Our robotics laboratory studies how a walking machine copes when its legs change. We need a small battery-powered legged robot whose legs can be taken off and put back by hand while it runs. It must notice by itself which legs it has, and where, and then walk, crawl or drag itself with them. We build the robots ourselves, about ten a year, and lend them to other groups. Every leg must fit every place.

The robots run indoors on dry, hard floors. They step over cables, tip over and bump into furniture, so a struck leg should come away before it breaks. Between sessions they travel folded in a case. Students repair them with hand tools. Programs are loaded over USB. We already own two-cell balancing chargers (8.4 V, XT30 lead and three-pin JST XH balance lead), and the battery must charge on them without being taken out.

| Need | Target or limit |
|---|---|
| Robots a year | 10 |
| Places for legs | 6, equal, any of them may be empty |
| Mass with six legs and battery | 800 g at most |
| Free height under the standing body | 40 mm at least |
| Height to which a foot can be lifted | 50 mm at least |
| Folded, inside the case | 350 mm across and 110 mm high at most |
| Supply | 7.2 V nominal |
| Walking time on one charge | 10 minutes at least |
| Leg attachment, holding | 1.5 times the largest load from the robot's own weight, with two feet down |
| Leg attachment, release | by hand, no tools, power on, 100 N straight pull at most |
| Parts and material for one robot | €1,200 at most |

# The design

**What a foot has to carry**

1. I budget 712 g, or 7.0 N. In a trot two feet carry it, 3.5 N each, and on four feet 1.75 N each. With rubber on a hard floor (friction about 0.8) a foot can also be dragged sideways with 2.8 N.

**Two motors a leg, and a knee without one**

2. Each leg needs a yaw axis to stride and a pitch axis to lift. A third servo at the knee would add 6 × 16.7 g = 100 g, making some 808 g once the rods are left out, over the limit, and six more servos to pay for.

3. A rigid leg with no knee is simpler. Held straight out to lie flat, its feet are about 198 mm from the centre. That is some 400 mm across, and the case takes 350. With all six legs swung 70° aside it would just fit, at about 340 mm, but with the feet still sticking out. I prefer legs that fold under themselves.

4. So the knee is worked by a crossed four-bar. The femur is 46 mm long and the shin 75 mm. A rod of 35.1 mm ties a point 13 mm below the knee to a pivot on the pitch servo's nose, 14.5 mm ahead of the pitch axis and 1 mm above it. Standing, the shin is upright. At +45° it lies level under the leg, and at −65° it swings 48° outward with the foot 67 mm up.

**Torque at each axis**

5. All twelve axes use one bus servo, the XL-320: 16.7 g, 0.39 N m at stall, 684° a second, with reducer and driver inside. I rate it at a fifth of stall, 0.08 N m. Servos of 50 g would add 12 × 33 g = 400 g.

 - Pitch needs 1.75 N × 46 mm = 0.08 N m on four feet and 0.16 N m on two, rising to 3.5 N × 78 mm = 0.27 N m as the shin leans out. That is above the rating and below stall. Pressed down with the shin upright, a foot also scrubs inward, 124 mm per radian: 3.5 N × 46 mm + 2.8 N × 124 mm = 0.51 N m on two feet, over stall, and half that on four. So the gait must raise the body on at least four.
 - Yaw needs 2.8 N × 83 mm = 0.23 N m before the foot slips, with the shin upright, and more as it leans out. That too is between rating and stall.

6. The servo's output should not carry the leg alone. Both driven links are forks: one side on the horn, the other on a turned acetal pin in the servo's back. At full reach the foot is 123 mm beyond the yaw axis. The moment of 3.5 N × 123 mm = 0.43 N m becomes about 18 N at each side of the fork, 24.5 mm apart.

7. No screws are added to the servos. Printed studs enter their 4 mm rivet holes, and crush ribs take up the print's error. At stall a horn stud carries 0.39 N m / (4 × 6 mm) = 16 N. A fork slides on 1.6 mm aside, clear of its 1.5 mm studs, and is then pressed home.

**Legs that come off by hand and stay on in a trot**

8. A bayonet or latch holds well, but it needs a deliberate release, and a struck leg breaks first. I use four pairs of 6.4 × 6.4 mm magnets on a 21 mm square. Neighbouring poles alternate, so a leg seats only upright or turned over, and the eight contacts are paired to work both ways.

9. The magnets lie 0.09 mm under each face, so resin lands on resin and the magnets never strike. Across that gap I estimate 19 N a pair, 76 N a leg. Tipping about the plate's edge, that holds 38 N × (3.9 + 24.9 mm) = 1.1 N m. The largest weight load is 3.5 N × 161 mm = 0.56 N m.

10. The faces are spherical, with a 100 mm radius, inside sides that slope 30°. A leg offered slightly aside is centred before its pins touch.

**A body for six ports, a battery and the wiring**

11. The body is a hexagon with port faces 37 mm from the centre. Its sides are 42.7 mm long before the corners are cut off, which leaves room for sockets 34 mm square. The battery bay, two upright hub boards and the controller follow a diagonal, so the controller's posts, 60 mm apart, stand near corners, beside the ports' plugs.

12. Six rounded skids reach 26 mm below the leg plane. A robot with too few legs drags on them.

13. The pack is 7.2 V and 800 mAh. Walking takes about 12 × 0.3 A + 0.1 A = 3.7 A, so it lasts 0.8 / 3.7 h = 13 minutes. All servos stalled take 13.2 A, and the pack gives 16 A. Its XT30 and balance plugs are within reach on the controller.

14. The controller feeds each hub through an 8 A plug (6.6 A at worst), and each hub feeds three legs. A port's supply stays dead until a leg seats. A fourth wire reports empty, upright or turned over. The controller wakes ports one at a time and sees which servos answer.

15. In a leg, one lead runs from the coupling to the yaw servo. A second loops slack over the yaw joint, for ±70°, and through a window in the wheel to the pitch servo.

**Knocks**

16. There are no covers, which saves mass. Each leg wears O-rings: two of 40 mm bore round the pitch servo, one of 28 mm on the femur and one of 13 mm on the shin. The large rings stand 24 mm from the leg's axis and the servo's corners 18 mm, so rubber meets the furniture before that servo does.

**Making**

- Frame, couplings, caps, brackets, mounts, femurs, rods and shins: printed in resin. At 10 to 60 of each a year no mould pays, and this serves the cost aim. Powder-printed nylon is tougher, but 0.2 mm ribs and a 0.09 mm magnet gap need the finer surface.
- Magnet bores, pin seats and pivots: printed small and reamed.
- Pivot and idler pins: turned from acetal, which runs dry against resin.
- Boards: FR4, etched and routed.
- Bought: servos, magnets, battery, connectors, O-rings, foot caps, E-clips and push rivets.

**Assembly and service**

1. Press and glue the magnets into the frame. Slide in the port boards, press in their caps and plug in the leads.
2. Stick in the foam strips and snap in the battery. Push in the hubs, rivet the controller and plug it up.
3. For each limb, stretch on the O-rings and the foot cap, press the pitch servo into the yaw bracket and snap the mount over its nose. Pin and clip the rod, press on the femur, fit its idler pin and clip, then pin and clip the shin.
4. Fit magnets, board and cap to the leg coupling. Press in the yaw servo, press on the limb, and fit the upper pin and clip.
5. Offer the legs to the body.

For service, four rivets free the controller. A finger through an 18 mm hole in the floor pushes the battery out, once hubs and controller are off and its hooks are spread. Staked knee and nose pins would take a hot tool to renew, and students repair with hand tools, so E-clips hold these pins, as they hold the idler pins. Without its clip a pin is tapped out toward its head, and a worn link is replaced alone. The clips are 4.5 mm across and clear the moving arms: at full fold the one on the shin passes 3.6 mm from the femur's arm, and the one on the nose stays 2.5 mm short of the femur's collar.

**Check against the brief**

| Target | Verdict |
|---|---|
| 10 a year | met: no piece needs a mould |
| Six equal places | met, one socket repeated every 60° |
| 800 g | met, 712 g |
| 40 mm under the body | met, 51 mm at the skids |
| Foot lift 50 mm | met, 67 mm |
| Folded 350 × 110 mm | met, about 300 × 95 mm over rings and wires |
| 7.2 V, existing chargers | met, two cells with XT30 and XH plugs |
| 10 minutes | to be tested; 13 by calculation |
| Holding 1.5 times | to be tested; about 1.9 by estimate, about 1.5 if friction also pulls the foot outward, less the spring pins' push, still to be worked out; a shortfall needs larger magnets, as these are already grade N52 |
| Release under 100 N | to be tested; 76 N by estimate |
| €1,200 | not costed, quotes must be summed before release; served by printing, one servo type and no knee servos |
| Struck leg comes away unbroken | not shown; a side knock first puts 1.1 N m × 123 / 161 = 0.84 N m on the yaw gear, over twice stall, so the horn needs a slip clutch unless tests show the gear yields unharmed |
| Notices its legs and moves with them | wired for it; the model only plays a fixed trot on four legs, so the software and the gaits for other sets of legs must still be written and tried |

Weak spots. I accept the outward scrub, the play, the dropped leg and the sinking; the rest are still open:

- The pitch servos run at twice their rating or more on two feet, so long trots will heat them. Ten minutes must be tested; if they overheat, the gait must keep four feet down.
- The foot scrubs outward as it lifts.
- Play of 0.04 mm in three pivots becomes 0.12 × 75 / 13 = 0.7 mm at the foot. End play of the servo mount can add 1.7 mm.
- A hard knock drops a leg.
- A leg with both servos stalled draws 2.2 A through a 2 A plug, so the servos' torque limit must be set to keep it within 2 A.
- Neighbouring legs turned fully toward each other would cross, so the gait must prevent it.
- The servos have no brakes, and the robot sinks when switched off.
- The grip of the ribbed studs still has to be tried on printed samples.

design.py (build123d, millimetres) builds the pieces and their assembly, and ends with product, the parts list, where each made piece names the folder of its shop programs. Its other words: bodies: what moves as one, the first standing still; joins: how the copies of a body hold; joints: a tree, each at 0 in the pose drawn; flexible: thin and springy; loops: pins that close a linkage; cables: drawn only; order: each copy with the way it comes from, and how far; show: about six seconds of the product at work; yearly: how many are made in a year; spec: the ratings, loads, sizes and flows of such a product; drives: what moves each axis; balances: it walks, flies, swims or balances. Part 1 of 2:

FILE: design.py
"""A hexagonal body with six yaw-pitch legs that snap on by magnets."""
import functools
import math
from collections import namedtuple

from build123d import *


# ---- Axes and links ----
LEGS = 6
YAW_R = 76  # body centre to yaw axis
THIGH = 37  # yaw axis to pitch axis
FEMUR = 46  # pitch axis to knee
SHIN = 75  # knee to the tip of the foot
NOSE_PIVOT = (14.5, 1)  # the rod's fixed pivot, ahead of and above the pitch axis
SHIN_CRANK = 13  # knee to the rod's pin in the shin
DROOP = 2  # the femur at pitch 0, where the shin is upright
ROD = math.dist(NOSE_PIVOT, (FEMUR * math.cos(math.radians(DROOP)), -FEMUR * math.sin(math.radians(DROOP)) - SHIN_CRANK))
YAW_RANGE, PITCH_RANGE = (-70, 70), (-65, 45)  # positive pitch folds the foot in

YAW = (-4, 16, -15, -3, -17, 13)
PITCH = (-15.5, -1.5, 1.5, -8.5, 3, -2.5)
ROLL = 1.3

# ---- Fits ----
SLIP = 0.15  # a side, printed pocket round a bought part
FREE = 0.3  # between faces that move past each other
TIGHT = 0.03  # turned pins in reamed holes and plugs in their sockets, on the diameter
UNREAMED = 0.04  # seats that are reamed are drawn so much small, and print 0.1 to 0.2 smaller still
CRUSH, RIB_R = 0.04, 0.4  # a rib's round crest is drawn so far into what it grips, and crushes by the print's error
HOOK = 0.6  # how far a snap hook reaches behind its edge
STUD_H, STUD_D, STUD_RAMP = 1.5, 3.6, 0.6  # studs in the servo's rivet holes; their core stays clear of the hole
STUD_CRUSH = 0.2  # their ribs stand so far into the hole's wall, 0.1 to 0.3 as printed, and are crushed to its size
STUD_RIB_R, STUD_RIB_SPREAD = 0.35, 22  # two ribs on each flank, so many degrees to either side of the load
SHIFT = STUD_H + 0.1  # a part slides in so far aside, clear of its studs, and is then pressed on to them
HOOK_SPARE = 0.3  # a servo's hooks snap in so far before it is home on its studs or ribs
LEAD_IN = 0.3

# ---- Bus servo XL-320: axis along z, horn up, nose toward +x ----
# Its envelope and hole grid are the catalogue's, and the frames' studs sit in that grid; flanges and plug recesses are estimates
SERVO_W, SERVO_HALF = 24, 13.5
SERVO_NOSE, SERVO_TAIL = 9, 27
CASE_TOP = 10.5
CASE_MID = (CASE_TOP - SERVO_HALF) / 2
FLANGE_L, FLANGE_T = 6, 2
RIVET_D, GRID = 4, 6  # the servo maker's rivet holes and their grid
FLANGE_HOLE_X = FLANGE_L / 2 - SERVO_TAIL
HORN_D, SHAFT_D = 18, 6
RECESS_X, RECESS_DEPTH, RECESS_END = (-15.2, -4), 4.2, 6  # for the plug, on each side
SERVO_PLUG = (7.8, 3.4, 9)  # three pins at 2 mm pitch
SERVO_PLUG_AT = (-8.9, 9.8, 7.5)  # the floor of its socket
SCREW_SEAT = 11.5

# ---- Coupling: z runs outward from the bottom of the socket ----
FACE_R = 37  # the magnets lie 1 further out: 76 across
SPHERE_R = 100  # mating faces
PLATE, PLATE_CORNER, PLATE_BACK = 31, 5, 5.5
SOCKET, SOCKET_BACK, SOCKET_RIM, SOCKET_EDGE = 34, -4, 4.2, 1.2
FUNNEL, FUNNEL_Z, PLATE_PLAY = 30, 3, 0.2  # socket and plate slope so many degrees, which centres a leg before its pins touch; the plate is full size from this z
MAGNET_D, MAGNET_L, MAGNET_PITCH = 6.4, 6.4, 21  # grade N52, rated 26 N each; neighbours show opposite poles, so a leg mates at 0 and 180 degrees
MAGNET_SINK = 0.09  # a stepped punch that stops on the face presses each magnet so far under it: the resin lands, and magnets never meet
MAGNET_BED = 0.2  # of epoxy behind it, so that the printed floor of its bore can't hold it proud
MAGNET_DEPTH = MAGNET_SINK + MAGNET_L + MAGNET_BED
MAGNET_BORE = 6.35  # reamed 1/4 inch; the magnets are ground to 0.025
GLUE_RING = (6.7, 2)  # the bore's rear end is wider: the reamer runs out in it, and it takes a ring of epoxy
MAGNET_TILT = math.degrees(math.asin(MAGNET_PITCH / math.sqrt(2) / SPHERE_R))
POCKET, POCKET_CORNER = (18, 13.2), 2  # for board and cap
CAP_ARM_L, CAP_ARM_T, CAP_TIP, CAP_SLIT = 9.5, 1.4, 2, 0.7  # a cap's two spring arms; their tips lie so far from the pocket's end
CAP_BARB = (1.8, 1.1, 0.4)  # length, height, reach
CAP_SINK = 0.1  # under the mating face
BOARD_T = 1.6
BODY_BOARD_Z, LEG_BOARD_Z = -2.7, 3.1  # the boards' contact sides
CONTACT_PITCH, CONTACT_Z = 2.54, -0.4  # 2 x 4 contacts; the spring pins are drawn pressed in by half their stroke
CONTACT_BLOCK = (10.2, 5.1)
HEADER_INSET, BOARD_SLIDE = 2.6, 3.75  # a header's pins from the pocket's end; its shell overhangs the board, which is slid home by so much
BODY_HEADER_AT, LEG_HEADER_AT = (0, POCKET[1] / 2 - HEADER_INSET, 0), (POCKET[0] / 2 - HEADER_INSET, 0, -90)  # x, y, turn on the board
SWITCH_WINDOW = (14.4, 4.8, 2.8)  # behind a body board, for its switch: width, top, depth
PART_RELIEF = 1.2  # behind a leg's board, for its resistors

# ---- Headers: their catalogue sizes; the pins lie along x ----
# post, hole: a pin's and its hole's diameter. aside: the shell's middle from the row of pins. grip: what stands out of the plug
Header = namedtuple("Header", "pins pitch length width height post hole aside grip")
PORT = Header(4, 2, 9.9, 4.8, 7.6, 0.64, 0.9, 0, 2)
BUS = Header(3, 2.5, 9.9, 4.9, 6, 0.64, 0.85, 0.65, 2)  # Molex SPOX 5267-03A
FEED = Header(3, 2.5, 8.44, 3.48, 8.6, 0.9, 1.2, 0, 7)  # Molex Nano-Fit 105309-1203
SENSE = Header(6, 2, 13.9, 4.5, 6, 0.5, 0.75, -0.55, 2)  # JST B6B-PH-K
THERMISTOR = Header(2, 2, 5.9, 4.5, 6, 0.5, 0.75, -0.55, 2)  # JST B2B-PH-K
BALANCE = Header(3, 2.5, 9.9, 5.75, 7, 0.64, 0.95, -0.53, 2)  # JST B3B-XH-A, as on a charger for two cells
POWER = Header(2, 5, 10.2, 5.2, 8.7, 1.5, 1.8, 0, 2)  # XT30UPB-M
FEED_PEG_AT, FEED_PEG_D, FEED_PEG_HOLE, FEED_PEG_L = (-1.25, -1.34), 1.1, 1.3, 2.5  # the Nano-Fit's polarising peg
FEED_SHROUD, FEED_SHROUD_WALL = (5.2, 4.6), 0.5  # round its latch, toward -y: width, reach from the pins
FEED_LATCH = (3.6, 0.8, 3.5)  # on its plug: width, thickness, depth in the shroud
HEADER_WALL, HEADER_FLOOR = 0.6, 1.2
PORT_HEEL = 1.4  # the right-angle header's shell begins so far behind its pins
POST_L = 3.4  # solder tails at their catalogue length

# ---- Body ----
CORNER_R, DECK_Z, FLOOR_T = 40.5, 10, 2
CORNER_SLOTS = ((2.5, 5, 3), (-6.5, 6, 3))  # z, width, height
SKID_W, SKID_T, SKID_TIP, SKID_Z = 20, 5, 4, -26
FLOOR_Z = FLOOR_T - SOCKET / 2
BAY_ANGLE = -30  # battery, controller and hubs lie along a diagonal
BAY_W, BAY_WALL, BAY_TOP = 28.7, 1.6, -0.5
BATTERY, BATTERY_EDGE = (48, 26.5, 19), 1  # two stacked 20C cells of 9 x 25 x 40 with tabs, protection board and wrap
BATTERY_PAD, BATTERY_PAD_X, PAD_SQUEEZE = (8, 22, 3), 16, 0.8  # two foam strips press the pack up against its hooks
BATTERY_Z = FLOOR_Z + BATTERY_PAD[2] - PAD_SQUEEZE
BATTERY_HOOK = (9, 2, 3.5)  # width, reach over the pack, height of its ramp
PUSH_HOLE = 18  # in the floor, for a finger to push the pack out
CONTROLLER, CONTROLLER_Z = (66.5, 27), 18.5
RIVET_GRID, RIVET_HOLE, RIVET_L, RIVET_GRIP, RIVET_SPREAD = (60, 16), 4.2, 5, 3.2, 5
RIVET_POST_D, RIVET_ROOM = 8.2, 5.8  # under its deck a post is hollow for the rivet's legs
CONTROLLER_FEED_AT = ((8.9, 10.7, 0), (8.9, -10.7, 180))  # both latches face the board's middle, with 14 between them for a finger
CONTROLLER_POWER_AT, CONTROLLER_SENSE_AT = (21.5, -7.5, 90), (0.9, 0, 90)
CONTROLLER_BALANCE_AT, CONTROLLER_THERMISTOR_AT = (-21, 10.7, 0), (-12, 10.7, 0)
HUB, HUB_Y = (26, 22), 16
HUB_COLUMN, HUB_ROW, HUB_HOLES = 6, 11, (20, 10.5, 2)
HUB_POST, HUB_POST_Z = (4, 5.2), 30
HUB_RIB_T, HUB_RIB_H = 2, (30, 10)  # braces each post against the hub's plugs; height in the post, and in the wall between two magnets
HUB_FINGER = (2.2, 1.5)  # its peg clicks into the hub's lower hole

# ---- Leg ----
LARGE_RING, MEDIUM_RING, SMALL_RING = (40, 4), (28, 3.5), (13, 3.5)  # O-rings: bore, cord
STRETCH = 0.3  # a groove's root stands so far outside the ring's bore; rings and foot caps are drawn unstretched
WHEEL_R, WHEEL_BORE_R, WHEEL_W, WHEEL_WEB, WHEEL_BLEND = 21, 18.8, 6.5, 2.5, 1.4
INNER_WHEEL_X, OUTER_WHEEL_X = 17, -5  # from the yaw axis; from the pitch axis
CROSS_WALL = 1.7
CLASP_T, CLASP_Z, CLASP_END = 1.3, (-9.5, 10.5), -13.3
CLASP_BARB = (0.8, 0.7)  # reach, land
LIP_T, LIP_W = 2, 17  # under the yaw servo's lower flange
FORK_GAP = SHIFT + 0.5  # on a fork's idler side, for its way on to the horn's holes and for the pin's collar and clip
CHEEK_R, CHEEK_TOP = 11.3, 18
HORN_CHEEK_R, CHEEK_BOTTOM = 9.5, -16.5
BRACKET_WEB_X = 12.4
STUD_EAR_X, STUD_EAR_T = 10.4, 2  # the two ears that carry the pitch servo's studs
LATCHES = ((12, 0.8), (8.5, 0.5))  # under and over the pitch servo, to keep it on its studs: length, reach
LATCH_W, LATCH_T, LATCH_FILLET, LATCH_LAND, LATCH_RAMP = 8, 1.2, 0.5, 1.4, 1.2
WIRE_WINDOW = (14, 5, 4.2, 8.6)  # y, z, width, height: it passes the lead's plug
STRAP_T, STRAP_Y = 2.1, (-12.6, 9.6)
STRAP_RIB_Y = (-9, 7.3)  # crush ribs round the servo's nose
FINGER_SLIT, FINGER_ROOT = 0.5, 8  # two slits free the strap's middle as hooked fingers
FINGER_DRAW = 12  # degrees by which their hooks slope, to follow the fingers' swing
LUG_R, LUG_W, LUG_SPREAD, LUG_EDGE, LUG_BLEND = 3.4, 9, 22, 0.8, 1.2
HORN_HUB_R, HORN_ARM_Y = 8.4, 16
IDLER_HUB_R, IDLER_ARM_Y = 4.6, -CHEEK_TOP
ARM_EDGE, ARM_BEND = 1.2, 8  # the femur's rounded edges, and the bends of its arms
ARM_H, KNEE_W = 7.6, 14
COLLAR_AT, COLLAR_TILT = (22.5, 0, -2), 18
COLLAR_R, COLLAR_W, COLLAR_SLOT = 15, 5.5, (6.4, 9)
COLLAR_EDGE, COLLAR_BLEND = 0.6, 1.5  # its rounded edges, and where the arms run into it
EAR_Y, EAR_R = 9.5, 17.2
ROD_T, ROD_H, ROD_EYE_R, ROD_BOW = 3, 3.8, 3.1, 2
SHIN_HEAD_W = 8
SHIN_SECTIONS = ((0, 9.5, KNEE_W, 2), (-SHIN_CRANK, 9.5, KNEE_W, 2), (-24, 8.9, 11, 2.5), (-36.5, 8, 8.2, 3))  # z, depth, width, corner
SHIN_RING_Z, SHIN_COLLAR_R, SHIN_COLLAR_W, SHIN_BLEND = -38, 7.5, 4.6, 1.8
FOOT_D, FOOT_L, FOOT_WALL, FOOT_BARBS = 9, 29, 1, (12, 20)
PIN_D, PIN_HEAD_D = 2.99, 4.2
PIN_SEAT_D, PIVOT_D = 2.97, 3.03  # both reamed: a pin is tight in the one and runs with 0.04 of play in the other
PIVOT_PRINTED = PIVOT_D - 0.01  # as drawn; it prints 0.1 to 0.2 smaller, which the reamer takes
IDLER_D, IDLER_JOURNAL, IDLER_DEPTH = 5, 3.95, 3.5
IDLER_SEAT = SERVO_HALF + 0.1  # its collar bears on the servo's back, so the studs can't leave the horn
IDLER_HEAD = CHEEK_TOP - IDLER_SEAT
IDLER_COLLAR, IDLER_BORE = (4.9, 1.2), 2  # the collar's diameter and length
CLIP_BORE, CLIP_D, CLIP_T = 4, 9, 0.7  # DIN 6799; it locks the idler pin behind its fork
CLIP_GROOVE = CLIP_T + 0.05
PIN_CLIP_BORE, PIN_CLIP_D, PIN_CLIP_T = 1.9, 4.5, 0.5  # DIN 6799; it locks a pivot pin
PIN_CLIP_PLAY, PIN_CLIP_LAND = 0.15, 1  # between clip and link, for the print's error; what stands beyond the groove
WIRE_D, FEED_WIRE_D, POWER_WIRE_D = 1.2, 1.5, 1.8  # 24, 20 and 18 AWG

UP = (Align.CENTER, Align.CENTER, Align.MIN)
DOWN = (Align.CENTER, Align.CENTER, Align.MAX)


# ---- Shared features ----
def block(xs, ys, zs, mode=Mode.ADD):
    """A box between two x, two y and two z."""
    with Locations(tuple(sum(span) / 2 for span in (xs, ys, zs))):
        Box(*(abs(b - a) for a, b in (xs, ys, zs)), mode=mode)


def both(half):
    return (-half, half)


def seat(plane, d, depth, mouth=LEAD_IN):
    """A hole into the plane, with a lead-in at its mouth."""
    with Locations(plane):
        Cylinder(d / 2, depth, align=DOWN, mode=Mode.SUBTRACT)
        with Locations((0, 0, -mouth)):
            Cone(d / 2, d / 2 + mouth + LEAD_IN, mouth + LEAD_IN, align=UP, mode=Mode.SUBTRACT)


def reamed_seat(plane, d, depth):
    seat(plane, d - UNREAMED, depth)


def pin_seats(half, x=0, z=0):
    """Both reamed for a pivot pin: the left one is countersunk for its head, the right one leaves a face for its clip."""
    seat(side_plane(half, x, z), PIN_SEAT_D - UNREAMED, half, (PIN_HEAD_D - PIN_SEAT_D + UNREAMED) / 2)
    reamed_seat(side_plane(-half, x, z), PIN_SEAT_D, half)


def side_plane(y, x=0, z=0):
    """A plane on the side of a link, facing away from its middle."""
    return Plane((x, y, z), x_dir=(1, 0, 0), z_dir=(0, math.copysign(1, y), 0))


def groove(plane, ring):
    bore, cord = ring
    with Locations(plane):
        Torus(bore / 2 + STRETCH + cord / 2, cord / 2, mode=Mode.SUBTRACT)


def wheel(x):
    """The rim and the dished web that carry a large ring."""
    plane = Plane.YZ.offset(x)
    with BuildPart() as part:
        with Locations(plane):
            Cylinder(WHEEL_R, WHEEL_W)
            Cylinder(WHEEL_BORE_R, WHEEL_W, mode=Mode.SUBTRACT)
        fillet(part.edges().filter_by(GeomType.CIRCLE), 0.5)
        with Locations(plane):
            Cylinder(WHEEL_BORE_R + 0.5, WHEEL_WEB)
        fillet(part.edges().filter_by(GeomType.CIRCLE).sort_by_distance(plane.origin)[:2], WHEEL_BLEND)
    return part.part


def peg(height, d):
    """A snap peg for a round hole, with a ramp on its -x side."""
    r = d / 2
    with BuildPart() as part:
        with BuildSketch(Plane.XZ):
            Polygon((-r - 0.1, -1), (r + 0.1, -1), (r + 0.1, height), (0, height), (-r - 0.1, -0.1), align=None)
        extrude(amount=r + 0.1, both=True)
        Cylinder(r, 3, mode=Mode.INTERSECT)
    return part.part


def stud():
    """A stud for a rivet hole, with crush ribs that make it tight along x. It stands on z = 0."""
    crest, tip = RIVET_D / 2 + STUD_CRUSH, STUD_D / 2 - 0.05
    with BuildPart() as part:
        with BuildSketch(Plane.XY.offset(-0.5)):
            Circle(STUD_D / 2)
            for turn in both(STUD_RIB_SPREAD):
                with PolarLocations(crest - STUD_RIB_R, 2, start_angle=turn):
                    Circle(STUD_RIB_R)
        extrude(amount=STUD_H + 0.5)
        with BuildSketch(Plane.XZ):
            Polygon((tip, STUD_H), (2 * crest - tip, STUD_H - 2 * STUD_RAMP), (2 * crest - tip, STUD_H), align=None)
        revolve(axis=Axis.Z, mode=Mode.SUBTRACT)
    return part.part


def flange_studs():
    """For a flange's three holes, which lie along y: the outer studs are tight along x, the middle one across."""
    one = stud()
    with BuildPart() as studs:
        with GridLocations(0, 2 * GRID, 1, 2):
            add(one)
        add(one, rotation=(0, 0, 90))
    return studs.part


HORN_HOLES = PolarLocations(GRID, 4, start_angle=45).locations


def horn_studs():
    """For the horn's four holes, each tight along the circle."""
    one = stud()
    with BuildPart() as studs:
        with Locations(*HORN_HOLES):
            add(one, rotation=(0, 0, 90))
    return studs.part


def servo_outline(offset, tail):
    with BuildSketch() as outline:
        with Locations((-tail, 0)):
            Rectangle(tail + SERVO_NOSE + offset, SERVO_W + 2 * offset, align=(Align.MIN, Align.CENTER))
        fillet(outline.vertices().group_by(Axis.X)[-1], SERVO_NOSE + offset)
    return outline.sketch


def magnet_planes(mate):
    """Where the magnets meet, square to the spherical face; z points into the leg."""
    return [Plane(mate.location * Pos(0, 0, SPHERE_R) * Rot(0, 0, 45 + 90 * k) * Rot(0, -MAGNET_TILT, 0) * Pos(0, 0, -SPHERE_R)) for k in range(4)]


def mating_ball(mate, less=0):
    with BuildPart() as ball:
        with Locations(mate.location * Pos(0, 0, SPHERE_R) * Rot(90, 0, 0)):
            Sphere(SPHERE_R - less)
    return ball.part


def funnel(mate, play, z0, z1):
    """The sloping sides that plate and socket share."""
    with BuildPart() as part:
        for z in (z0, z1):
            grown = play + (z - FUNNEL_Z) * math.tan(math.radians(FUNNEL))
            with BuildSketch(mate.offset(z)):
                RectangleRounded(PLATE + 2 * grown, PLATE + 2 * grown, PLATE_CORNER + grown)
        loft()
    return part.part


def cap_grooves(mate, board_z, pocket):
    """What the barbs of a cap catch in, whichever way round it goes."""
    with BuildPart() as grooves:
        with BuildSketch(mate.offset(board_z)):
            Rectangle(pocket[0] - 2 * (CAP_TIP - SLIP), pocket[1] + 2 * (CAP_BARB[2] + SLIP))
        extrude(amount=math.copysign(CAP_BARB[1] + SLIP, -board_z))
    return grooves.part


def pins_of(header):
    return [(k - (header.pins - 1) / 2) * header.pitch for k in range(header.pins)]


def on_board(at, thickness):
    return Pos(at[0], at[1], thickness) * Rot(0, 0, at[2])


def post_holes(header, places):
    for at in places:
        with Locations(*[on_board(at, 0) * Pos(x, 0, 0) for x in pins_of(header)]):
            Cylinder(header.hole / 2, 4, mode=Mode.SUBTRACT)


def feed_holes(places):
    post_holes(FEED, places)
    with Locations(*[on_board(at, 0) * Pos(*FEED_PEG_AT) for at in places]):
        Cylinder(FEED_PEG_HOLE / 2, 4, mode=Mode.SUBTRACT)


BODY_MATE = Plane.YZ.offset(FACE_R)
LEG_MATE = Plane.YZ.offset(FACE_R - YAW_R)
HUB_SOCKETS_AT = [(c * HUB_COLUMN + BUS.aside, r * HUB_ROW / 2, 90) for c in (-1, 0, 1) for r in (-1, 1)]
HUB_FEED_AT = (*HUB_SOCKETS_AT.pop(1)[:2], -90)  # the first column's upper socket takes the controller's lead; its latch faces the hub's free end
HUB_HOLES_AT = [(c * HUB_HOLES[0] / 2, r * HUB_HOLES[1] / 2) for c, r in ((-1, -1), (1, -1), (1, 1))]


# ---- Body ----
def socket_cuts():
    """What is hollow in one side of the body."""
    with BuildPart() as cuts:
        add(funnel(BODY_MATE, PLATE_PLAY, -0.5, SOCKET_RIM + 0.2))
        add(mating_ball(BODY_MATE), mode=Mode.INTERSECT)
        with BuildSketch(BODY_MATE.offset(BODY_BOARD_Z - BOARD_T)):
            RectangleRounded(*POCKET, POCKET_CORNER)
        extrude(amount=6)
        add(cap_grooves(BODY_MATE.rotated((90, 0, 0)), BODY_BOARD_Z, POCKET[::-1]))
        back = FACE_R + BODY_BOARD_Z - BOARD_T
        block((back - PORT.width - FREE, back), both(PORT.length / 2 + FREE), (BODY_HEADER_AT[1] - PORT_HEEL - BOARD_SLIDE - FREE, SOCKET))
        block((back - SWITCH_WINDOW[2], back), both(SWITCH_WINDOW[0] / 2), (FREE - POCKET[1] / 2, SWITCH_WINDOW[1]))
        for plane in magnet_planes(BODY_MATE):
            with Locations(plane.offset(-MAGNET_DEPTH)):
                Cylinder((MAGNET_BORE - UNREAMED) / 2, MAGNET_DEPTH + 0.5, align=UP)
                Cylinder(GLUE_RING[0] / 2, GLUE_RING[1], align=UP)
            with Locations(plane.offset(-LEAD_IN)):
                Cone((MAGNET_BORE - UNREAMED) / 2, MAGNET_D / 2 + 2 * LEAD_IN, 2 * LEAD_IN, align=UP)
    return cuts.part


def socket_block():
    """One side of the body: the socket, the pad behind its magnets, and the skid."""
    back = FACE_R + SOCKET_BACK
    with BuildPart() as side:
        with BuildSketch(BODY_MATE.offset(SOCKET_BACK)):
            RectangleRounded(SOCKET, SOCKET, PLATE_CORNER + 1.5)
        extrude(amount=SOCKET_RIM - SOCKET_BACK)
        fillet(side.edges().group_by(Axis.X)[0], SOCKET_EDGE)
        block((back - 2.8, back), both(MAGNET_PITCH / 2), both(MAGNET_PITCH / 2))
        with BuildSketch(Plane.YZ.offset(back)) as skid:
            Polygon((-SKID_W / 2, 1 - SOCKET / 2), (0, SKID_Z - 2), (SKID_W / 2, 1 - SOCKET / 2), align=None)
            fillet(skid.vertices().sort_by(Axis.Y)[0], SKID_TIP)
        extrude(amount=SKID_T)
    return side.part


def battery_bay():
    """Side walls with a square hook each, the hubs' slotted posts, ribs and fingers, and the controller's posts."""
    inside, flank, top = BAY_W / 2, BATTERY[1] / 2, BATTERY_Z + BATTERY[2]
    post_x, post_y = HUB[0] / 2 + 0.5, inside + HUB_POST[1] / 2
    hole_z, click = DECK_Z + (HUB[1] - HUB_HOLES[1]) / 2, peg(HOOK + 2 * SLIP, HUB_HOLES[2] - 0.5)
    width, reach, ramp = BATTERY_HOOK
    near, far = flank + SLIP, flank + SLIP + BAY_WALL
    hook = [(near - 0.8, FLOOR_Z), (far + 0.8, FLOOR_Z), (far, FLOOR_Z + 0.8), (far, top + ramp), (near + 0.4, top + ramp),
            (flank - reach, top + 0.5), (flank - reach, top), (near, top), (near, FLOOR_Z + 0.8)]
    in_wall, (at_post, at_wall) = FACE_R + SOCKET_BACK / 2, HUB_RIB_H
    rib = [(post_y, -at_post / 2), (in_wall, -at_wall / 2), (in_wall, at_wall / 2), (post_y, at_post / 2)]
    with BuildPart() as bay:
        for s in (-1, 1):
            for t in (-1, 1):
                block((t * (width / 2 + 1), t * post_x), (s * inside, s * (inside + BAY_WALL)), (FLOOR_Z, BAY_TOP))
            with BuildSketch(Plane.YZ):
                Polygon(*[(s * y, z) for y, z in hook][::s], align=None)
            extrude(amount=width / 2, both=True)
        with BuildSketch(Plane.XY.offset(FLOOR_Z)):
            with GridLocations(2 * post_x, 2 * post_y, 2, 2):
                RectangleRounded(*HUB_POST, 0.6)
        extrude(amount=HUB_POST_Z - FLOOR_Z)
        for s in (-1, 1):
            with BuildSketch(*[Plane.YZ.offset(x) for x in both(post_x)]):
                Polygon(*[(s * y, z) for y, z in rib][::s], align=None)
            extrude(amount=HUB_RIB_T / 2, both=True)
            block(both(HUB[0] / 2 + SLIP), (s * (HUB_Y - SLIP), s * (HUB_Y + BOARD_T + SLIP)), (DECK_Z, HUB_POST_Z), Mode.SUBTRACT)
            with BuildSketch(Plane.YZ):
                with Locations((s * (HUB_Y + BOARD_T / 2), HUB_POST_Z + 0.3)):
                    Rectangle(2.2, 2.2, rotation=45)
            extrude(amount=HUB[0] / 2 + SLIP, both=True, mode=Mode.SUBTRACT)
            for x in both(HUB_HOLES[0] / 2):
                block((x - HUB_FINGER[0] / 2, x + HUB_FINGER[0] / 2), (s * inside, s * (inside + HUB_FINGER[1])), (BAY_TOP, hole_z + 1.5))
                with Locations(Plane((x, s * (inside + HUB_FINGER[1]), hole_z), x_dir=(0, 0, -1), z_dir=(0, s, 0))):
                    add(click)
        with Locations((0, 0, FLOOR_Z)), GridLocations(*RIVET_GRID, 2, 2):
            Cylinder(RIVET_POST_D / 2, CONTROLLER_Z - FLOOR_Z, align=UP)
    return bay.part


def rivet_holes():
    """Through each post's deck into a room that is open toward the bay."""
    deck, room = RIVET_GRIP - BOARD_T, RIVET_L - RIVET_GRIP + 0.6
    with BuildPart() as holes:
        with Locations((0, 0, CONTROLLER_Z)), GridLocations(*RIVET_GRID, 2, 2):
            Cylinder(RIVET_HOLE / 2, deck, align=DOWN)
        with BuildSketch(Plane.XY.offset(CONTROLLER_Z - deck)):
            with GridLocations(*RIVET_GRID, 2, 2):
                Circle(RIVET_ROOM / 2)
            with GridLocations(RIVET_GRID[0] - RIVET_POST_D / 2, RIVET_GRID[1], 2, 2):
                Rectangle(RIVET_POST_D / 2 + 1, 3)
        extrude(amount=-room)
    return holes.part


def make_body_frame():
    back = FACE_R + SOCKET_BACK
    with BuildPart() as frame:
        with BuildSketch(Plane.XY.offset(-SOCKET / 2)):
            RegularPolygon(FACE_R, LEGS, major_radius=False, rotation=30)
            RegularPolygon(CORNER_R, LEGS, major_radius=False, mode=Mode.INTERSECT)
        extrude(amount=SOCKET / 2 + DECK_Z)
        with BuildSketch(Plane.XY.offset(FLOOR_Z)):
            RegularPolygon(back, LEGS, major_radius=False, rotation=30)
        extrude(amount=SOCKET, mode=Mode.SUBTRACT)
        side, cuts = socket_block(), socket_cuts()
        with PolarLocations(0, LEGS):
            add(side)
        add(battery_bay(), rotation=(0, 0, BAY_ANGLE))
        add(rivet_holes(), rotation=(0, 0, BAY_ANGLE), mode=Mode.SUBTRACT)
        seat(Plane.XY.offset(-SOCKET / 2).reverse(), PUSH_HOLE, FLOOR_T)
        with PolarLocations(0, LEGS):
            add(cuts, mode=Mode.SUBTRACT)
        for z, width, height in CORNER_SLOTS:
            with Locations((0, 0, z)), PolarLocations(CORNER_R - 1, LEGS, start_angle=30):
                Box(8, width, height, mode=Mode.SUBTRACT)
    return frame.part


def retaining_cap(board_z, pocket, contacts):
    """Traps a coupling board whose header lies toward +x, and completes the mating face round its contacts.

    It is pressed in on crush ribs until two barbed arms catch.
    """
    inward = math.copysign(1, -board_z)
    end, edge = (side / 2 - SLIP for side in pocket)
    tip, (long, high, reach) = CAP_TIP - pocket[0] / 2, CAP_BARB
    root, inner = tip + CAP_ARM_L, edge - CAP_ARM_T - CAP_SLIT
    with BuildPart() as cap:
        with BuildSketch(Plane.XY.offset(board_z)):
            RectangleRounded(2 * end, 2 * edge, POCKET_CORNER)
        extrude(amount=4 * inward)
        chamfer(cap.edges().filter_by_position(Axis.Z, board_z - 0.01, board_z + 0.01), LEAD_IN)
        with Locations((0, 0, board_z + inward * (2 + LEAD_IN))), GridLocations(pocket[0] + 2 * (CRUSH - RIB_R), 2 * inner - 2, 2, 2):
            Cylinder(RIB_R, 4)
        for s in (-1, 1):
            block((root, -end), (s * inner, s * (inner + CAP_SLIT)), both(10), Mode.SUBTRACT)
            block((tip, -end), (s * inner, s * edge), both(10), Mode.SUBTRACT)
            barb = [(-0.5, 0), (-0.1, 0), (SLIP + reach, high - 0.4), (SLIP + reach, high), (-0.5, high)]
            with BuildSketch(Plane.YZ.offset(tip)):
                Polygon(*[(s * (edge + y), board_z + inward * z) for y, z in barb][::round(s * inward)], align=None)
            extrude(amount=long)
        if board_z < 0:
            add(mating_ball(Plane.XY, -CAP_SINK), mode=Mode.SUBTRACT)
        else:
            add(mating_ball(Plane.XY, CAP_SINK), mode=Mode.INTERSECT)
        # A block keeps the board slid home, and a recess takes the header's tails
        block((FREE - end, BOARD_SLIDE - end - SLIP), both(inner - 1), (board_z, board_z - inward * (BOARD_T - FREE)))
        Box(contacts[0] + 2 * SLIP, contacts[1] + 2 * SLIP, 10, mode=Mode.SUBTRACT)
        relief = inward * (POST_L - BOARD_T + 0.2)
        block((contacts[0] / 2, pocket[0] / 2 - HEADER_INSET + 0.8), both(PORT.pins * PORT.pitch / 2 - FREE), (board_z, board_z + relief), Mode.SUBTRACT)
    return cap.part


def make_body_cap():
    return retaining_cap(BODY_BOARD_Z, POCKET[::-1], CONTACT_BLOCK[::-1])


def make_leg_cap():
    return retaining_cap(LEG_BOARD_Z, POCKET, CONTACT_BLOCK)


# ---- Boards ----
BODY_BOARD = ((POCKET[0] - 2 * SLIP, POCKET[1] - 2 * SLIP - BOARD_SLIDE), (0, BOARD_SLIDE / 2))  # size, middle
LEG_BOARD = ((POCKET[0] - 2 * SLIP - BOARD_SLIDE, POCKET[1] - 2 * SLIP), (BOARD_SLIDE / 2, 0))
BOARD_CORNER = 2


def coupling_board(size, middle, header_at):
    with BuildPart() as board:
        with BuildSketch():
            with Locations(middle):
                RectangleRounded(*size, BOARD_CORNER)
        extrude(amount=BOARD_T)
        post_holes(PORT, [header_at])
    return board.part


def make_body_board():
    return coupling_board(*BODY_BOARD, BODY_HEADER_AT)


def make_leg_board():
    return coupling_board(*LEG_BOARD, LEG_HEADER_AT)


def make_hub():
    with BuildPart() as board:
        Box(*HUB, BOARD_T, align=UP)
        with Locations(*HUB_HOLES_AT):
            Cylinder(HUB_HOLES[2] / 2, 4, mode=Mode.SUBTRACT)
        post_holes(BUS, HUB_SOCKETS_AT)
        feed_holes([HUB_FEED_AT])
    return board.part


def make_controller():
    with BuildPart() as board:
        with BuildSketch():
            RectangleRounded(*CONTROLLER, BOARD_CORNER)
            with GridLocations(*RIVET_GRID, 2, 2):
                Circle(RIVET_HOLE / 2, mode=Mode.SUBTRACT)
        extrude(amount=BOARD_T)
        feed_holes(CONTROLLER_FEED_AT)
        post_holes(BALANCE, [CONTROLLER_BALANCE_AT])
        post_holes(THERMISTOR, [CONTROLLER_THERMISTOR_AT])
        post_holes(POWER, [CONTROLLER_POWER_AT])
        post_holes(SENSE, [CONTROLLER_SENSE_AT])
    return board.part


# ---- Leg ----
def make_leg_coupling():
    """Built round the yaw axis, with the servo's horn downward.

    The servo slides in high and is pressed down on to six ribbed studs in its flanges, which carry the leg; the clasps then snap in and keep it down.
    """
    tail, side = -SERVO_TAIL - SLIP, SERVO_W / 2 + SLIP
    board_back = FACE_R - YAW_R + LEG_BOARD_Z + BOARD_T
    tongue_top, lip_top = SERVO_HALF - FLANGE_T, -CASE_TOP - SLIP
    nose, studs = funnel(LEG_MATE, 0, -0.5, FUNNEL_Z), flange_studs()
    with BuildPart() as coupling:
        with BuildSketch(LEG_MATE.offset(FUNNEL_Z)):
            RectangleRounded(PLATE, PLATE, PLATE_CORNER)
        extrude(amount=PLATE_BACK - FUNNEL_Z)
        fillet(coupling.edges().group_by(Axis.X)[-1], 0.8)
        add(nose)
        for plane in magnet_planes(LEG_MATE):
            with BuildSketch(plane.offset(2)):
                Circle(MAGNET_D / 2 + 1.5)
            extrude(amount=MAGNET_DEPTH - 1)
        add(mating_ball(LEG_MATE), mode=Mode.INTERSECT)
        # Neck, cross wall, the tongue between the servo's flanges and the lip under them
        block((board_back, tail), both(6), (lip_top - LIP_T, SERVO_HALF))
        block((tail - CROSS_WALL, tail), both(side + CLASP_T), CLASP_Z)
        block((tail - CROSS_WALL, tail), both(LIP_W / 2), (lip_top - LIP_T, CLASP_Z[0]))
        block((tail, FLANGE_L + tail), both(side - 1.5), (FLANGE_T - CASE_TOP + SHIFT + SLIP, tongue_top))
        block((tail, FLANGE_L + tail), both(LIP_W / 2), (lip_top - LIP_T, lip_top))
        chamfer(coupling.edges().group_by(Axis.X)[-1], 0.4)
        with Locations((FLANGE_HOLE_X, 0, tongue_top), (FLANGE_HOLE_X, 0, lip_top)):
            add(studs)
        # Two clasps whose hooks stand over the floors of the plug recesses
        catch, foot, (reach, land) = RECESS_X[0] + FREE, HOOK_SPARE - RECESS_END, CLASP_BARB
        for s in (-1, 1):
            block((tail, CLASP_END), (s * side, s * (side + CLASP_T)), CLASP_Z)
            barb = [(catch, side), (catch, SERVO_W / 2 - reach), (catch + land, SERVO_W / 2 - reach), (CLASP_END, side)]
            with BuildSketch(Plane.XY.offset(foot)):
                Polygon(*[(x, s * y) for x, y in barb][::s], align=None)
            extrude(amount=CLASP_Z[1] - foot)
        outer = [e for e in coupling.edges() if abs(abs(e.center().Y) - side - CLASP_T) < 0.01 and e.center().X > tail - CROSS_WALL - 0.01 and e.geom_type == GeomType.LINE and e.length > 10]
        fillet(outer, 0.6)
        # Board pocket. The way for its header and plug is open to the left only, so the board goes in one way round
        with BuildSketch(Plane.YZ.offset(board_back)):
            RectangleRounded(*POCKET, POCKET_CORNER)
        extrude(amount=-6, mode=Mode.SUBTRACT)
        add(cap_grooves(LEG_MATE, LEG_BOARD_Z, POCKET), mode=Mode.SUBTRACT)
        key, slot = LEG_HEADER_AT[0] - PORT_HEEL - BOARD_SLIDE - FREE, both(PORT.length / 2 + FREE)
        block((board_back, board_back + PORT.width + FREE), (key, PLATE), slot, Mode.SUBTRACT)
        block((board_back, board_back + PART_RELIEF), (-POCKET[0] / 2, key), slot, Mode.SUBTRACT)
        for plane in magnet_planes(LEG_MATE):
            reamed_seat(plane.reverse(), MAGNET_BORE, MAGNET_DEPTH)
            with Locations(plane.offset(MAGNET_DEPTH)):
                Cylinder(GLUE_RING[0] / 2, GLUE_RING[1], align=DOWN, mode=Mode.SUBTRACT)
            with Locations(plane):
                Cylinder(2, MAGNET_DEPTH + 1.1, align=UP, mode=Mode.SUBTRACT)
    return coupling.part


def make_yaw_bracket():
    """Built round the yaw axis: a fork on the yaw servo, and a wheel that takes the pitch servo's tail.

    The fork slides on low and is lifted on to the horn. The pitch servo slides in to the right and is pressed over on to four ribbed studs, where two latches keep it.
    """
    top, side = SERVO_HALF + FORK_GAP, SERVO_W / 2 + SLIP
    web_end, stud_x = THIGH - SERVO_TAIL + FLANGE_L - SLIP, THIGH + FLANGE_HOLE_X
    tongue_y = (FLANGE_T - SERVO_HALF, CASE_TOP - FLANGE_T - SHIFT - SLIP)
    servo_y = (-SERVO_HALF - SHIFT - SLIP, CASE_TOP + SLIP)
    on_horn, in_flange, single = horn_studs(), flange_studs(), stud()
    with BuildPart() as bracket:
        for r, z0, z1 in ((CHEEK_R, top, CHEEK_TOP), (HORN_CHEEK_R, CHEEK_BOTTOM, -SERVO_HALF)):
            with BuildSketch(Plane.XY.offset(z0)):
                Circle(r)
                Rectangle(INNER_WHEEL_X, 2 * r, align=(Align.MIN, Align.CENTER))
            extrude(amount=z1 - z0)
        rims = bracket.edges().group_by(Axis.Z)
        fillet([e for e in rims[0] + rims[-1] if e.center().X < INNER_WHEEL_X - 1], 1.6)
        # A half-round seat centres the horn
        block((5, BRACKET_WEB_X), both(CASE_TOP - FLANGE_T - FREE), (-SERVO_HALF, -CASE_TOP - 0.5))
        with Locations((0, 0, -SERVO_HALF)):
            Cylinder(HORN_D / 2 + SLIP, 3, align=UP, mode=Mode.SUBTRACT)
        add(wheel(INNER_WHEEL_X))
        block((BRACKET_WEB_X, INNER_WHEEL_X), tongue_y, (-SERVO_HALF, top))
        # Window for the pitch servo, and slots for its flanges
        block((web_end, THIGH), servo_y, both(side), Mode.SUBTRACT)
        block((STUD_EAR_X - 1, THIGH), (servo_y[0], tongue_y[0]), both(side), Mode.SUBTRACT)
        block((STUD_EAR_X - 1, THIGH), (tongue_y[1], servo_y[1]), both(side), Mode.SUBTRACT)
        # Three studs in its rear flange, and one in the lower hole of its front flange
        block((STUD_EAR_X, BRACKET_WEB_X), (tongue_y[0], tongue_y[0] + STUD_EAR_T), both(1.5 * GRID))
        block((STUD_EAR_X, INNER_WHEEL_X), (servo_y[1], servo_y[1] + STUD_EAR_T), (-1.5 * GRID, -0.5 * GRID))
        with Locations(Plane.XZ.offset(-tongue_y[0])), Locations((stud_x, 0)):
            add(in_flange)
        with Locations(Plane.XZ.offset(-servo_y[1])), Locations((stud_x, -GRID)):
            add(single)
        # Each latch's hook stands before the floor of a plug recess; the wheel's web stops the latch before it is bent too far
        catch, edge = THIGH + RECESS_X[0] + FREE, RECESS_END - HOOK_SPARE
        tip, back = catch + LATCH_LAND + LATCH_RAMP, side + LATCH_T
        for s, (length, reach) in zip((-1, 1), LATCHES):
            root = catch - length
            block((root, INNER_WHEEL_X + WHEEL_WEB), (edge - LATCH_W - 0.6, tongue_y[1]), (s * (CASE_TOP + 0.5), s * (back + reach)), Mode.SUBTRACT)
            latch = [(root, side - LATCH_FILLET), (root + LATCH_FILLET, side), (catch, side), (catch, SERVO_W / 2 - reach), (catch + LATCH_LAND, SERVO_W / 2 - reach),
                     (tip, side + 0.1), (tip, back), (root + LATCH_FILLET, back), (root, back + LATCH_FILLET)]
            with BuildSketch(Plane.XZ.offset(-edge)) as outline:
                Polygon(*[(x, s * z) for x, z in latch][::s], align=None)
                fillet(outline.vertices().filter_by_position(Axis.X, root + 0.1, root + 1), 2 * LATCH_FILLET)
            extrude(amount=LATCH_W)
        with BuildSketch(Plane.YZ.offset(INNER_WHEEL_X)):
            with Locations(WIRE_WINDOW[:2]):
                RectangleRounded(*WIRE_WINDOW[2:], 0.8)
        extrude(amount=WHEEL_W / 2, both=True, mode=Mode.SUBTRACT)
        groove(Plane.YZ.offset(INNER_WHEEL_X), LARGE_RING)
        with Locations((0, 0, -SERVO_HALF)):
            add(on_horn)
            Cylinder(2.5, 5, align=DOWN, mode=Mode.SUBTRACT)  # over the horn screw
        reamed_seat(Plane.XY.offset(CHEEK_TOP), IDLER_D, CHEEK_TOP - top)
    return bracket.part


def arm_outline(hub_r, root):
    """A femur arm from the side: its hub, and a bar that tapers to the collar."""
    with BuildSketch() as outline:
        Circle(hub_r)
        Polygon((0, -root), (18, -ARM_H / 2), (COLLAR_AT[0], -ARM_H / 2), (COLLAR_AT[0], ARM_H / 2), (18, ARM_H / 2), (0, root), align=None)
        fillet(outline.vertices().filter_by_position(Axis.X, 1, COLLAR_AT[0] - 1), ARM_BEND)
    return outline.sketch


HORN_ARM, IDLER_ARM = (HORN_HUB_R, 7.2), (IDLER_HUB_R, 4)


def strap_ribs():
    """Two crush ribs that run round the servo's nose, from one plug recess to the other."""
    r = SERVO_NOSE + RIB_R - CRUSH
    z = SERVO_W / 2 - SERVO_NOSE + r
    with BuildPart() as ribs:
        for y in STRAP_RIB_Y:
            with BuildLine(Plane.XZ.offset(-y)) as path:
                FilletPolyline((RECESS_X[1], z), (r, z), (r, -z), (RECESS_X[1], -z), radius=r)
            with BuildSketch(Plane.YZ.offset(RECESS_X[1])):
                with Locations((y, z)):
                    Circle(RIB_R)
            sweep(path=path.wire())
    return ribs.part


def nose_lugs():
    """Both lugs as one block, whose flanks spread from the round of the pivot into the strap."""
    root, spread = SERVO_NOSE - 1 - NOSE_PIVOT[0], math.radians(LUG_SPREAD)
    tip = LUG_R / math.sin(spread)
    with BuildPart() as lugs:
        with BuildSketch(Plane.XZ) as outline:
            with Locations(NOSE_PIVOT):
                Polygon((tip, 0), *[(root, z) for z in both((root - tip) * math.tan(spread))], align=None)
            fillet(outline.vertices().sort_by(Axis.X)[-1], LUG_R)
        extrude(amount=LUG_W / 2, both=True)
        sides = lugs.edges().group_by(Axis.Y)
        fillet([e for e in sides[0] + sides[-1] if e.center().X > SERVO_NOSE], LUG_EDGE)
    return lugs.part


def make_servo_mount():
    """Built round the pitch axis: a wheel round the servo, and a strap over its nose with the rod's lugs and two hooked fingers."""
    side, ribs, lugs = SERVO_W / 2 + SLIP, strap_ribs(), nose_lugs()
    with BuildPart() as mount:
        with BuildSketch(Plane.XZ.offset(-STRAP_Y[1])):
            add(servo_outline(STRAP_T, -OUTER_WHEEL_X))
        extrude(amount=STRAP_Y[1] - STRAP_Y[0])
        rims = mount.edges().group_by(Axis.Y)
        fillet([e for e in rims[0] + rims[-1] if e.center().X > OUTER_WHEEL_X + 0.1], 1.5)
        add(lugs)
        fillet(mount.edges(Select.NEW), LUG_BLEND)
        with BuildSketch(Plane.XZ):
            Rectangle(2 * FEMUR, SERVO_W)
            add(servo_outline(STRAP_T, FEMUR), mode=Mode.SUBTRACT)
        extrude(amount=ROD_T / 2 + 0.2, both=True, mode=Mode.SUBTRACT)
        add(wheel(OUTER_WHEEL_X))
        with BuildSketch(Plane.XZ.offset(-CASE_TOP - SLIP)):
            add(servo_outline(SLIP, SERVO_TAIL))
        extrude(amount=CASE_TOP + SERVO_HALF + 2 * SLIP, mode=Mode.SUBTRACT)
        add(ribs)
        # Room for the horn, and for both arms of the femur at the ends of their swing and on their way in, with the mount home or on its hooks
        with BuildSketch(Plane.XZ.offset(-CASE_TOP)):
            Circle(HORN_D / 2 + FREE)
            Rectangle(SERVO_TAIL, HORN_D + 2 * FREE, align=(Align.MAX, Align.CENTER))
        extrude(amount=CASE_TOP - SERVO_HALF - FREE, mode=Mode.SUBTRACT)
        swing = (-PITCH_RANGE[0], 30, 0, -PITCH_RANGE[1])
        for (hub_r, root), y0, y1, angles in (
            (HORN_ARM, SERVO_HALF - 3, HORN_ARM_Y + FREE, swing),
            (HORN_ARM, HORN_ARM_Y, HORN_ARM_Y + SHIFT + SLIP, (0,)),
            (IDLER_ARM, IDLER_ARM_Y - FREE, -SERVO_HALF, swing),
        ):
            arm = arm_outline(hub_r + FREE, root + FREE + 0.1)
            with BuildSketch(Plane.XZ.offset(-y1)):
                with Locations((0, 0), (-HOOK_SPARE, 0)):
                    for angle in angles:
                        add(arm, rotation=angle - DROOP)
            extrude(amount=y1 - y0, mode=Mode.SUBTRACT)
        with Locations(side_plane(-SERVO_HALF)):
            Cylinder(IDLER_D / 2 + FREE, WHEEL_R, align=UP, mode=Mode.SUBTRACT)  # the idler pin's way in
        groove(Plane.YZ.offset(OUTER_WHEEL_X), LARGE_RING)
        # The fingers lead the rod's pull from the lugs straight into the servo's plug recesses
        outside, tip, draw = SERVO_W / 2 + STRAP_T, OUTER_WHEEL_X - WHEEL_WEB / 2, math.tan(math.radians(FINGER_DRAW))
        heel, catch = RECESS_X[1] - HOOK_SPARE + SLIP * draw, RECESS_X[1] - HOOK_SPARE - HOOK * draw
        block((tip, 0), both(LUG_W / 2 + FINGER_SLIT), both(outside + HOOK + FREE), Mode.SUBTRACT)
        for s in (-1, 1):
            block((0, FINGER_ROOT), (s * LUG_W / 2, s * (LUG_W / 2 + FINGER_SLIT)), both(outside), Mode.SUBTRACT)
            finger = [(0, side), (0, outside), (tip, outside), (tip, side + 0.3), (catch - 0.3, SERVO_W / 2 - HOOK), (catch, SERVO_W / 2 - HOOK), (heel, side)]
            with BuildSketch(Plane.XZ):
                Polygon(*[(x, s * z) for x, z in finger][::s], align=None)
            extrude(amount=LUG_W / 2, both=True)
        pin_seats(LUG_W / 2, *NOSE_PIVOT)
    return mount.part


COLLAR = Plane(Pos(COLLAR_AT) * Rot(0, COLLAR_TILT, 0) * Plane.YZ.location)

def femur_arm(arm, outside, inside):
    """One arm of the fork on the servo, from its outer and its inner line in plan."""
    side = math.copysign(1, outside[0][1])
    with BuildPart() as part:
        with BuildSketch(Plane.XZ):
            add(arm_outline(*arm))
        extrude(amount=-side * WHEEL_R)
        with BuildSketch() as plan:
            Polygon(*(inside + outside[::-1])[::round(side)], align=None)
            fillet(plan.vertices().sort_by_distance(outside[1])[0], 2 * ARM_BEND)
        extrude(amount=HORN_HUB_R + 1, both=True, mode=Mode.INTERSECT)
        fillet(outer_rim(part, side, COLLAR_AT[0]), ARM_EDGE)
    return part.part


def outer_rim(part, side, end):
    """The edges round the faces of an arm that look outward along y, but for the one at its end in the collar."""
    edges = [e for f in part.faces() if f.normal_at().Y * side > 0.5 for e in f.edges()]
    return [e for e in edges if edges.count(e) == 1 and abs(e.center().X - end) > 0.01]


def make_femur():
    """Built round the pitch axis, the knee toward +x: a fork on the servo, a horseshoe collar, and a fork on the shin."""
    collar_x, inner = COLLAR_AT[0], SERVO_HALF + FORK_GAP
    arms = [
        femur_arm(HORN_ARM, [(-9, HORN_ARM_Y), (10, HORN_ARM_Y), (collar_x, 12.5)], [(-9, SERVO_HALF), (6, SERVO_HALF), (6, CASE_TOP + 0.5), (16, CASE_TOP + 0.5), (collar_x, 8)]),
        femur_arm(IDLER_ARM, [(-9, IDLER_ARM_Y), (11, IDLER_ARM_Y), (collar_x, -12.5)], [(-9, -inner), (10, -inner), (16, -11.5), (collar_x, -7.5)]),
    ]
    with BuildPart() as femur:
        add(arms)
        with Locations(side_plane(SERVO_HALF)):
            Cylinder(HORN_D / 2 + SLIP, 3, align=DOWN, mode=Mode.SUBTRACT)  # seat round the horn
        add(collar())
        with Locations(COLLAR):
            Cylinder(EAR_R + 1, MEDIUM_RING[1] - 0.2, mode=Mode.SUBTRACT)
            Cylinder(sum(MEDIUM_RING) / 2, MEDIUM_RING[1] - 0.2)
        groove(COLLAR, MEDIUM_RING)
        with BuildSketch(COLLAR):
            with Locations((0, COLLAR_SLOT[1] - EAR_R)):
                SlotOverall(2 * EAR_R, COLLAR_SLOT[0], rotation=90)
        extrude(amount=COLLAR_W, both=True, mode=Mode.SUBTRACT)
        studs = horn_studs()
        with Locations(side_plane(SERVO_HALF).location * Rot(180, 0, 0)):
            add(studs)
        seat(side_plane(HORN_ARM_Y), 4.6, 3)  # over the horn screw
        reamed_seat(side_plane(IDLER_ARM_Y), IDLER_D, -IDLER_ARM_Y - inner)
        pin_seats(KNEE_W / 2, FEMUR)
    return femur.part


def collar():
    """The disc with its two ears, and the fork on the shin blended into it."""
    fork = knee_fork()
    with BuildPart() as part:
        with BuildSketch(COLLAR):
            Circle(EAR_R)
            with Locations((0, -EAR_R / 2)):
                RectangleRounded(2 * EAR_Y, EAR_R + 1, 2, mode=Mode.INTERSECT)
            Circle(COLLAR_R)
        extrude(amount=COLLAR_W / 2, both=True)
        fillet([e for face in part.faces().filter_by(COLLAR) for e in face.edges()], COLLAR_EDGE)
        add(fork)
        front = part.faces().filter_by(COLLAR).sort_by(Axis.X)[-1]
        fillet([e for wire in front.inner_wires() for e in wire.edges()], COLLAR_BLEND)
    return part.part


def knee_fork():
    """The femur's two outer arms, which flare into the collar."""
    start, gap, slot = COLLAR_AT[0], SHIN_HEAD_W / 2 + 0.2, COLLAR_SLOT[0] / 2
    with BuildPart() as fork:
        with BuildSketch(Plane.XZ):
            with Locations(((start - ARM_H + FEMUR) / 2, 0)):
                SlotCenterToCenter(FEMUR - start + ARM_H, ARM_H)
        extrude(amount=KNEE_W, both=True)
        with BuildSketch():
            with BuildLine():
                flare = TangentArc((start + 14, KNEE_W / 2), (start, 11), tangent=(-1, 0))
                Polyline(flare @ 0, (FEMUR + ARM_H, KNEE_W / 2), (FEMUR + ARM_H, gap), (FEMUR - 12, gap), (FEMUR - 15, slot), (start, slot), flare @ 1)
            make_face()
        extrude(amount=ARM_H, both=True, mode=Mode.INTERSECT)
        fillet(outer_rim(fork, 1, start), ARM_EDGE)
        mirror(about=Plane.XZ)
    return fork.part


def make_rod():
    """Ties the shin to the nose of the servo mount."""
    with BuildPart() as rod:
        with BuildSketch():
            with BuildLine():
                bow = ThreePointArc((0, 0), (ROD / 2, ROD_BOW), (ROD, 0))
            SlotArc(bow, ROD_H)
            with Locations((0, 0), (ROD, 0)):
                Circle(ROD_EYE_R)
        extrude(amount=ROD_T / 2, both=True)
        for x in (0, ROD):
            seat(Plane((x, 0, ROD_T / 2)), PIVOT_PRINTED, ROD_T)
    return rod.part


def make_shin():
    """Built round the knee, the foot toward -z."""
    peg_r, peg_end = FOOT_D / 2 - FOOT_WALL + 0.2, FOOT_WALL - SHIN
    shoulder = (ARM_H / 2 + FREE + 0.1) * math.sqrt(2)
    with BuildPart() as shin:
        for z, depth, width, corner in SHIN_SECTIONS:
            with BuildSketch(Plane.XY.offset(z)):
                RectangleRounded(depth, width, corner)
        loft()
        # Shoulders slope away under the femur's arms
        for y in both(SHIN_HEAD_W / 2):
            with BuildSketch(Plane.XZ.offset(-y)):
                Polygon((-8, -8 - shoulder), (8, 8 - shoulder), (-8, 8 - shoulder), align=None)
            extrude(amount=-math.copysign(KNEE_W, y), mode=Mode.SUBTRACT)
        with BuildSketch(Plane.XZ):
            Circle(SHIN_SECTIONS[0][1] / 2 - 0.05)
        extrude(amount=SHIN_HEAD_W / 2, both=True)
        with Locations((0, 0, SHIN_RING_Z)):
            Cylinder(SHIN_COLLAR_R, SHIN_COLLAR_W)
            Cylinder(peg_r, SHIN_RING_Z - peg_end - peg_r, align=DOWN)
        for s in (-1, 1):
            face = shin.faces().filter_by(Plane.XY).sort_by_distance((0, 0, SHIN_RING_Z + s * SHIN_COLLAR_W))[0]
            fillet(face.inner_wires()[0].edges(), SHIN_BLEND)
        with Locations((0, 0, peg_end + peg_r)):
            Sphere(peg_r, arc_size2=0, align=DOWN)
        with Locations(*[(0, 0, z - SHIN) for z in FOOT_BARBS]):
            Cone(peg_r, peg_r + 0.25, 2, align=UP)
        groove(Plane.XY.offset(SHIN_RING_Z), SMALL_RING)
        # Pocket for the rod's eye
        with BuildSketch(Plane.XZ):
            with Locations((0, -SHIN_CRANK)):
                Circle(ROD_EYE_R + FREE)
                Polygon((0, 3), (-6, 8.5), (-6, -5), (0, -3), align=None)
        extrude(amount=ROD_T / 2 + 0.2, both=True, mode=Mode.SUBTRACT)
        for s in (-1, 1):
            seat(side_plane(s * SHIN_HEAD_W / 2), PIVOT_PRINTED, SHIN_HEAD_W / 2)
        # A flat for the clip of the rod's pin
        block(both(SHIN_SECTIONS[1][1]), (-KNEE_W, 0.1 - KNEE_W / 2), (-SHIN_CRANK - 3, 3 - SHIN_CRANK), Mode.SUBTRACT)
        pin_seats(KNEE_W / 2, 0, -SHIN_CRANK)
    return shin.part


def pivot_pin(length):
    """Its head, toward -z, lies flush. Its other end stands out of the link, with a groove for an E-clip."""
    r, head, core, end = PIN_D / 2, PIN_HEAD_D / 2, PIN_CLIP_BORE / 2, length / 2
    land = end + PIN_CLIP_PLAY + PIN_CLIP_T
    tip = land + PIN_CLIP_LAND
    with BuildPart() as pin:
        with BuildSketch(Plane.XZ):
            Polygon((0, -end), (head, -end), (r, head - r - end), (r, end), (core, end), (core, land), (r, land), (r, tip - LEAD_IN), (r - LEAD_IN, tip), (0, tip), align=None)
        revolve(axis=Axis.Z)
    return pin.part


def make_knee_pin():
    return pivot_pin(KNEE_W)


def make_nose_pin():
    return pivot_pin(LUG_W)


def make_idler_pin():
    """Its head is a light press fit in a fork, and an E-clip in its groove locks it there. Its journal, toward +z, turns in the back of the servo."""
    collar_d, collar_l = IDLER_COLLAR
    with BuildPart() as pin:
        with Locations((0, 0, -collar_l - CLIP_GROOVE)):
            Cylinder((IDLER_D + TIGHT) / 2, IDLER_HEAD - collar_l - CLIP_GROOVE, align=DOWN)
        Cylinder(CLIP_BORE / 2, IDLER_HEAD, align=DOWN)
        Cylinder(collar_d / 2, collar_l, align=DOWN)
        Cylinder(IDLER_JOURNAL / 2, IDLER_DEPTH, align=UP)
        chamfer(pin.edges().sort_by(Axis.Z)[-1], LEAD_IN)
        Hole(IDLER_BORE / 2)
    return pin.part


# ---- Bought parts ----
def e_clip(bore, d, thickness):
    """An E-clip, open toward +x."""
    with BuildPart() as clip:
        with BuildSketch():
            Circle(d / 2)
            Circle(bore / 2, mode=Mode.SUBTRACT)
            Rectangle(d, 0.84 * bore, align=(Align.MIN, Align.CENTER), mode=Mode.SUBTRACT)
        extrude(amount=thickness)
    return clip.part


def make_idler_clip():
    return e_clip(CLIP_BORE, CLIP_D, CLIP_T)


def make_pin_clip():
    return e_clip(PIN_CLIP_BORE, PIN_CLIP_D, PIN_CLIP_T)


def make_servo_case():
    with BuildPart() as case:
        extrude(Plane.XY.offset(-SERVO_HALF) * servo_outline(0, SERVO_TAIL), amount=CASE_TOP + SERVO_HALF)
        rims = case.edges().group_by(Axis.Z)
        chamfer(rims[0] + rims[-1], 0.4)
        for z in (FLANGE_T - SERVO_HALF + 0.6, CASE_TOP - FLANGE_T - 0.9):  # seams of the three case parts
            with BuildSketch(Plane.XY.offset(z)):
                add(servo_outline(1, SERVO_TAIL))
                add(servo_outline(-0.25, SERVO_TAIL), mode=Mode.SUBTRACT)
            extrude(amount=0.3, mode=Mode.SUBTRACT)
        block((-SERVO_TAIL, FLANGE_L - SERVO_TAIL), both(SERVO_W), (FLANGE_T - SERVO_HALF, CASE_TOP - FLANGE_T), Mode.SUBTRACT)
        with Locations((FLANGE_HOLE_X, 0, 0)), GridLocations(0, GRID, 1, 3):
            Cylinder(RIVET_D / 2, 2 * SERVO_HALF, mode=Mode.SUBTRACT)
        x, y, z = SERVO_PLUG_AT
        for s in (-1, 1):
            block(RECESS_X, (s * (SERVO_W / 2 - RECESS_DEPTH), s * SERVO_W), (-SERVO_HALF, RECESS_END), Mode.SUBTRACT)
            with Locations((x, s * y, z)):
                Box(SERVO_PLUG[0] - TIGHT, SERVO_PLUG[1] - TIGHT, SERVO_PLUG[2], align=DOWN, mode=Mode.SUBTRACT)
            with Locations(side_plane(s * SERVO_W / 2, 0, CASE_MID)), GridLocations(0, GRID, 1, 3):
                Cylinder(RIVET_D / 2, 6, mode=Mode.SUBTRACT)
        with Locations((0, 0, CASE_TOP)):
            Cylinder(SHAFT_D / 2 + 0.03, 7, align=DOWN, mode=Mode.SUBTRACT)
        with Locations((0, 0, -SERVO_HALF)):
            Cylinder(RIVET_D / 2, 4, align=UP, mode=Mode.SUBTRACT)
            with Locations((-18, -8.5), (-18, 8.5), (4, -7), (4, 7)):  # case screws
                Cylinder(1.5, 1, align=UP, mode=Mode.SUBTRACT)
            with Locations((-16, 0)):  # lamp window
                Box(3, 7, 0.4, align=UP, mode=Mode.SUBTRACT)
    return case.part


def make_servo_horn():
    with BuildPart() as horn:
        with BuildSketch(Plane.XY.offset(SERVO_HALF)):
            Circle(HORN_D / 2)
            with Locations(*HORN_HOLES):
                Circle(RIVET_D / 2, mode=Mode.SUBTRACT)
        extrude(amount=CASE_TOP + 0.1 - SERVO_HALF)
        with Locations((0, 0, SERVO_HALF)):
            Cylinder(SHAFT_D / 2, 9.9, align=DOWN)
            CounterBoreHole(1.1, 2.3, SERVO_HALF - SCREW_SEAT, 9)
    return horn.part


def make_horn_screw():
    with BuildPart() as screw:
        Cylinder(2.1, 1.8, align=UP)
        fillet(screw.edges().sort_by(Axis.Z)[-1], 0.7)
        Cylinder(1.1, 6, align=DOWN)
        with Locations((0, 0, 1.8)):
            Box(2.2, 0.5, 2, mode=Mode.SUBTRACT)
            Box(0.5, 2.2, 2, mode=Mode.SUBTRACT)
    return screw.part


def make_servo_plug():
    with BuildPart() as plug:
        Box(*SERVO_PLUG, align=UP)
        with Locations((0, 0, SERVO_PLUG[2])), GridLocations(2, 0, 3, 1):
            Cylinder(0.7, 4, align=DOWN, mode=Mode.SUBTRACT)
        with Locations((0, 0, 4)), GridLocations(2, SERVO_PLUG[1], 3, 2):
            Box(1, 0.6, 2.4, mode=Mode.SUBTRACT)
    return plug.part


def plug_size(header):
    return (header.length - 2 * HEADER_WALL, header.width - 2 * HEADER_WALL, header.height - HEADER_FLOOR + header.grip)
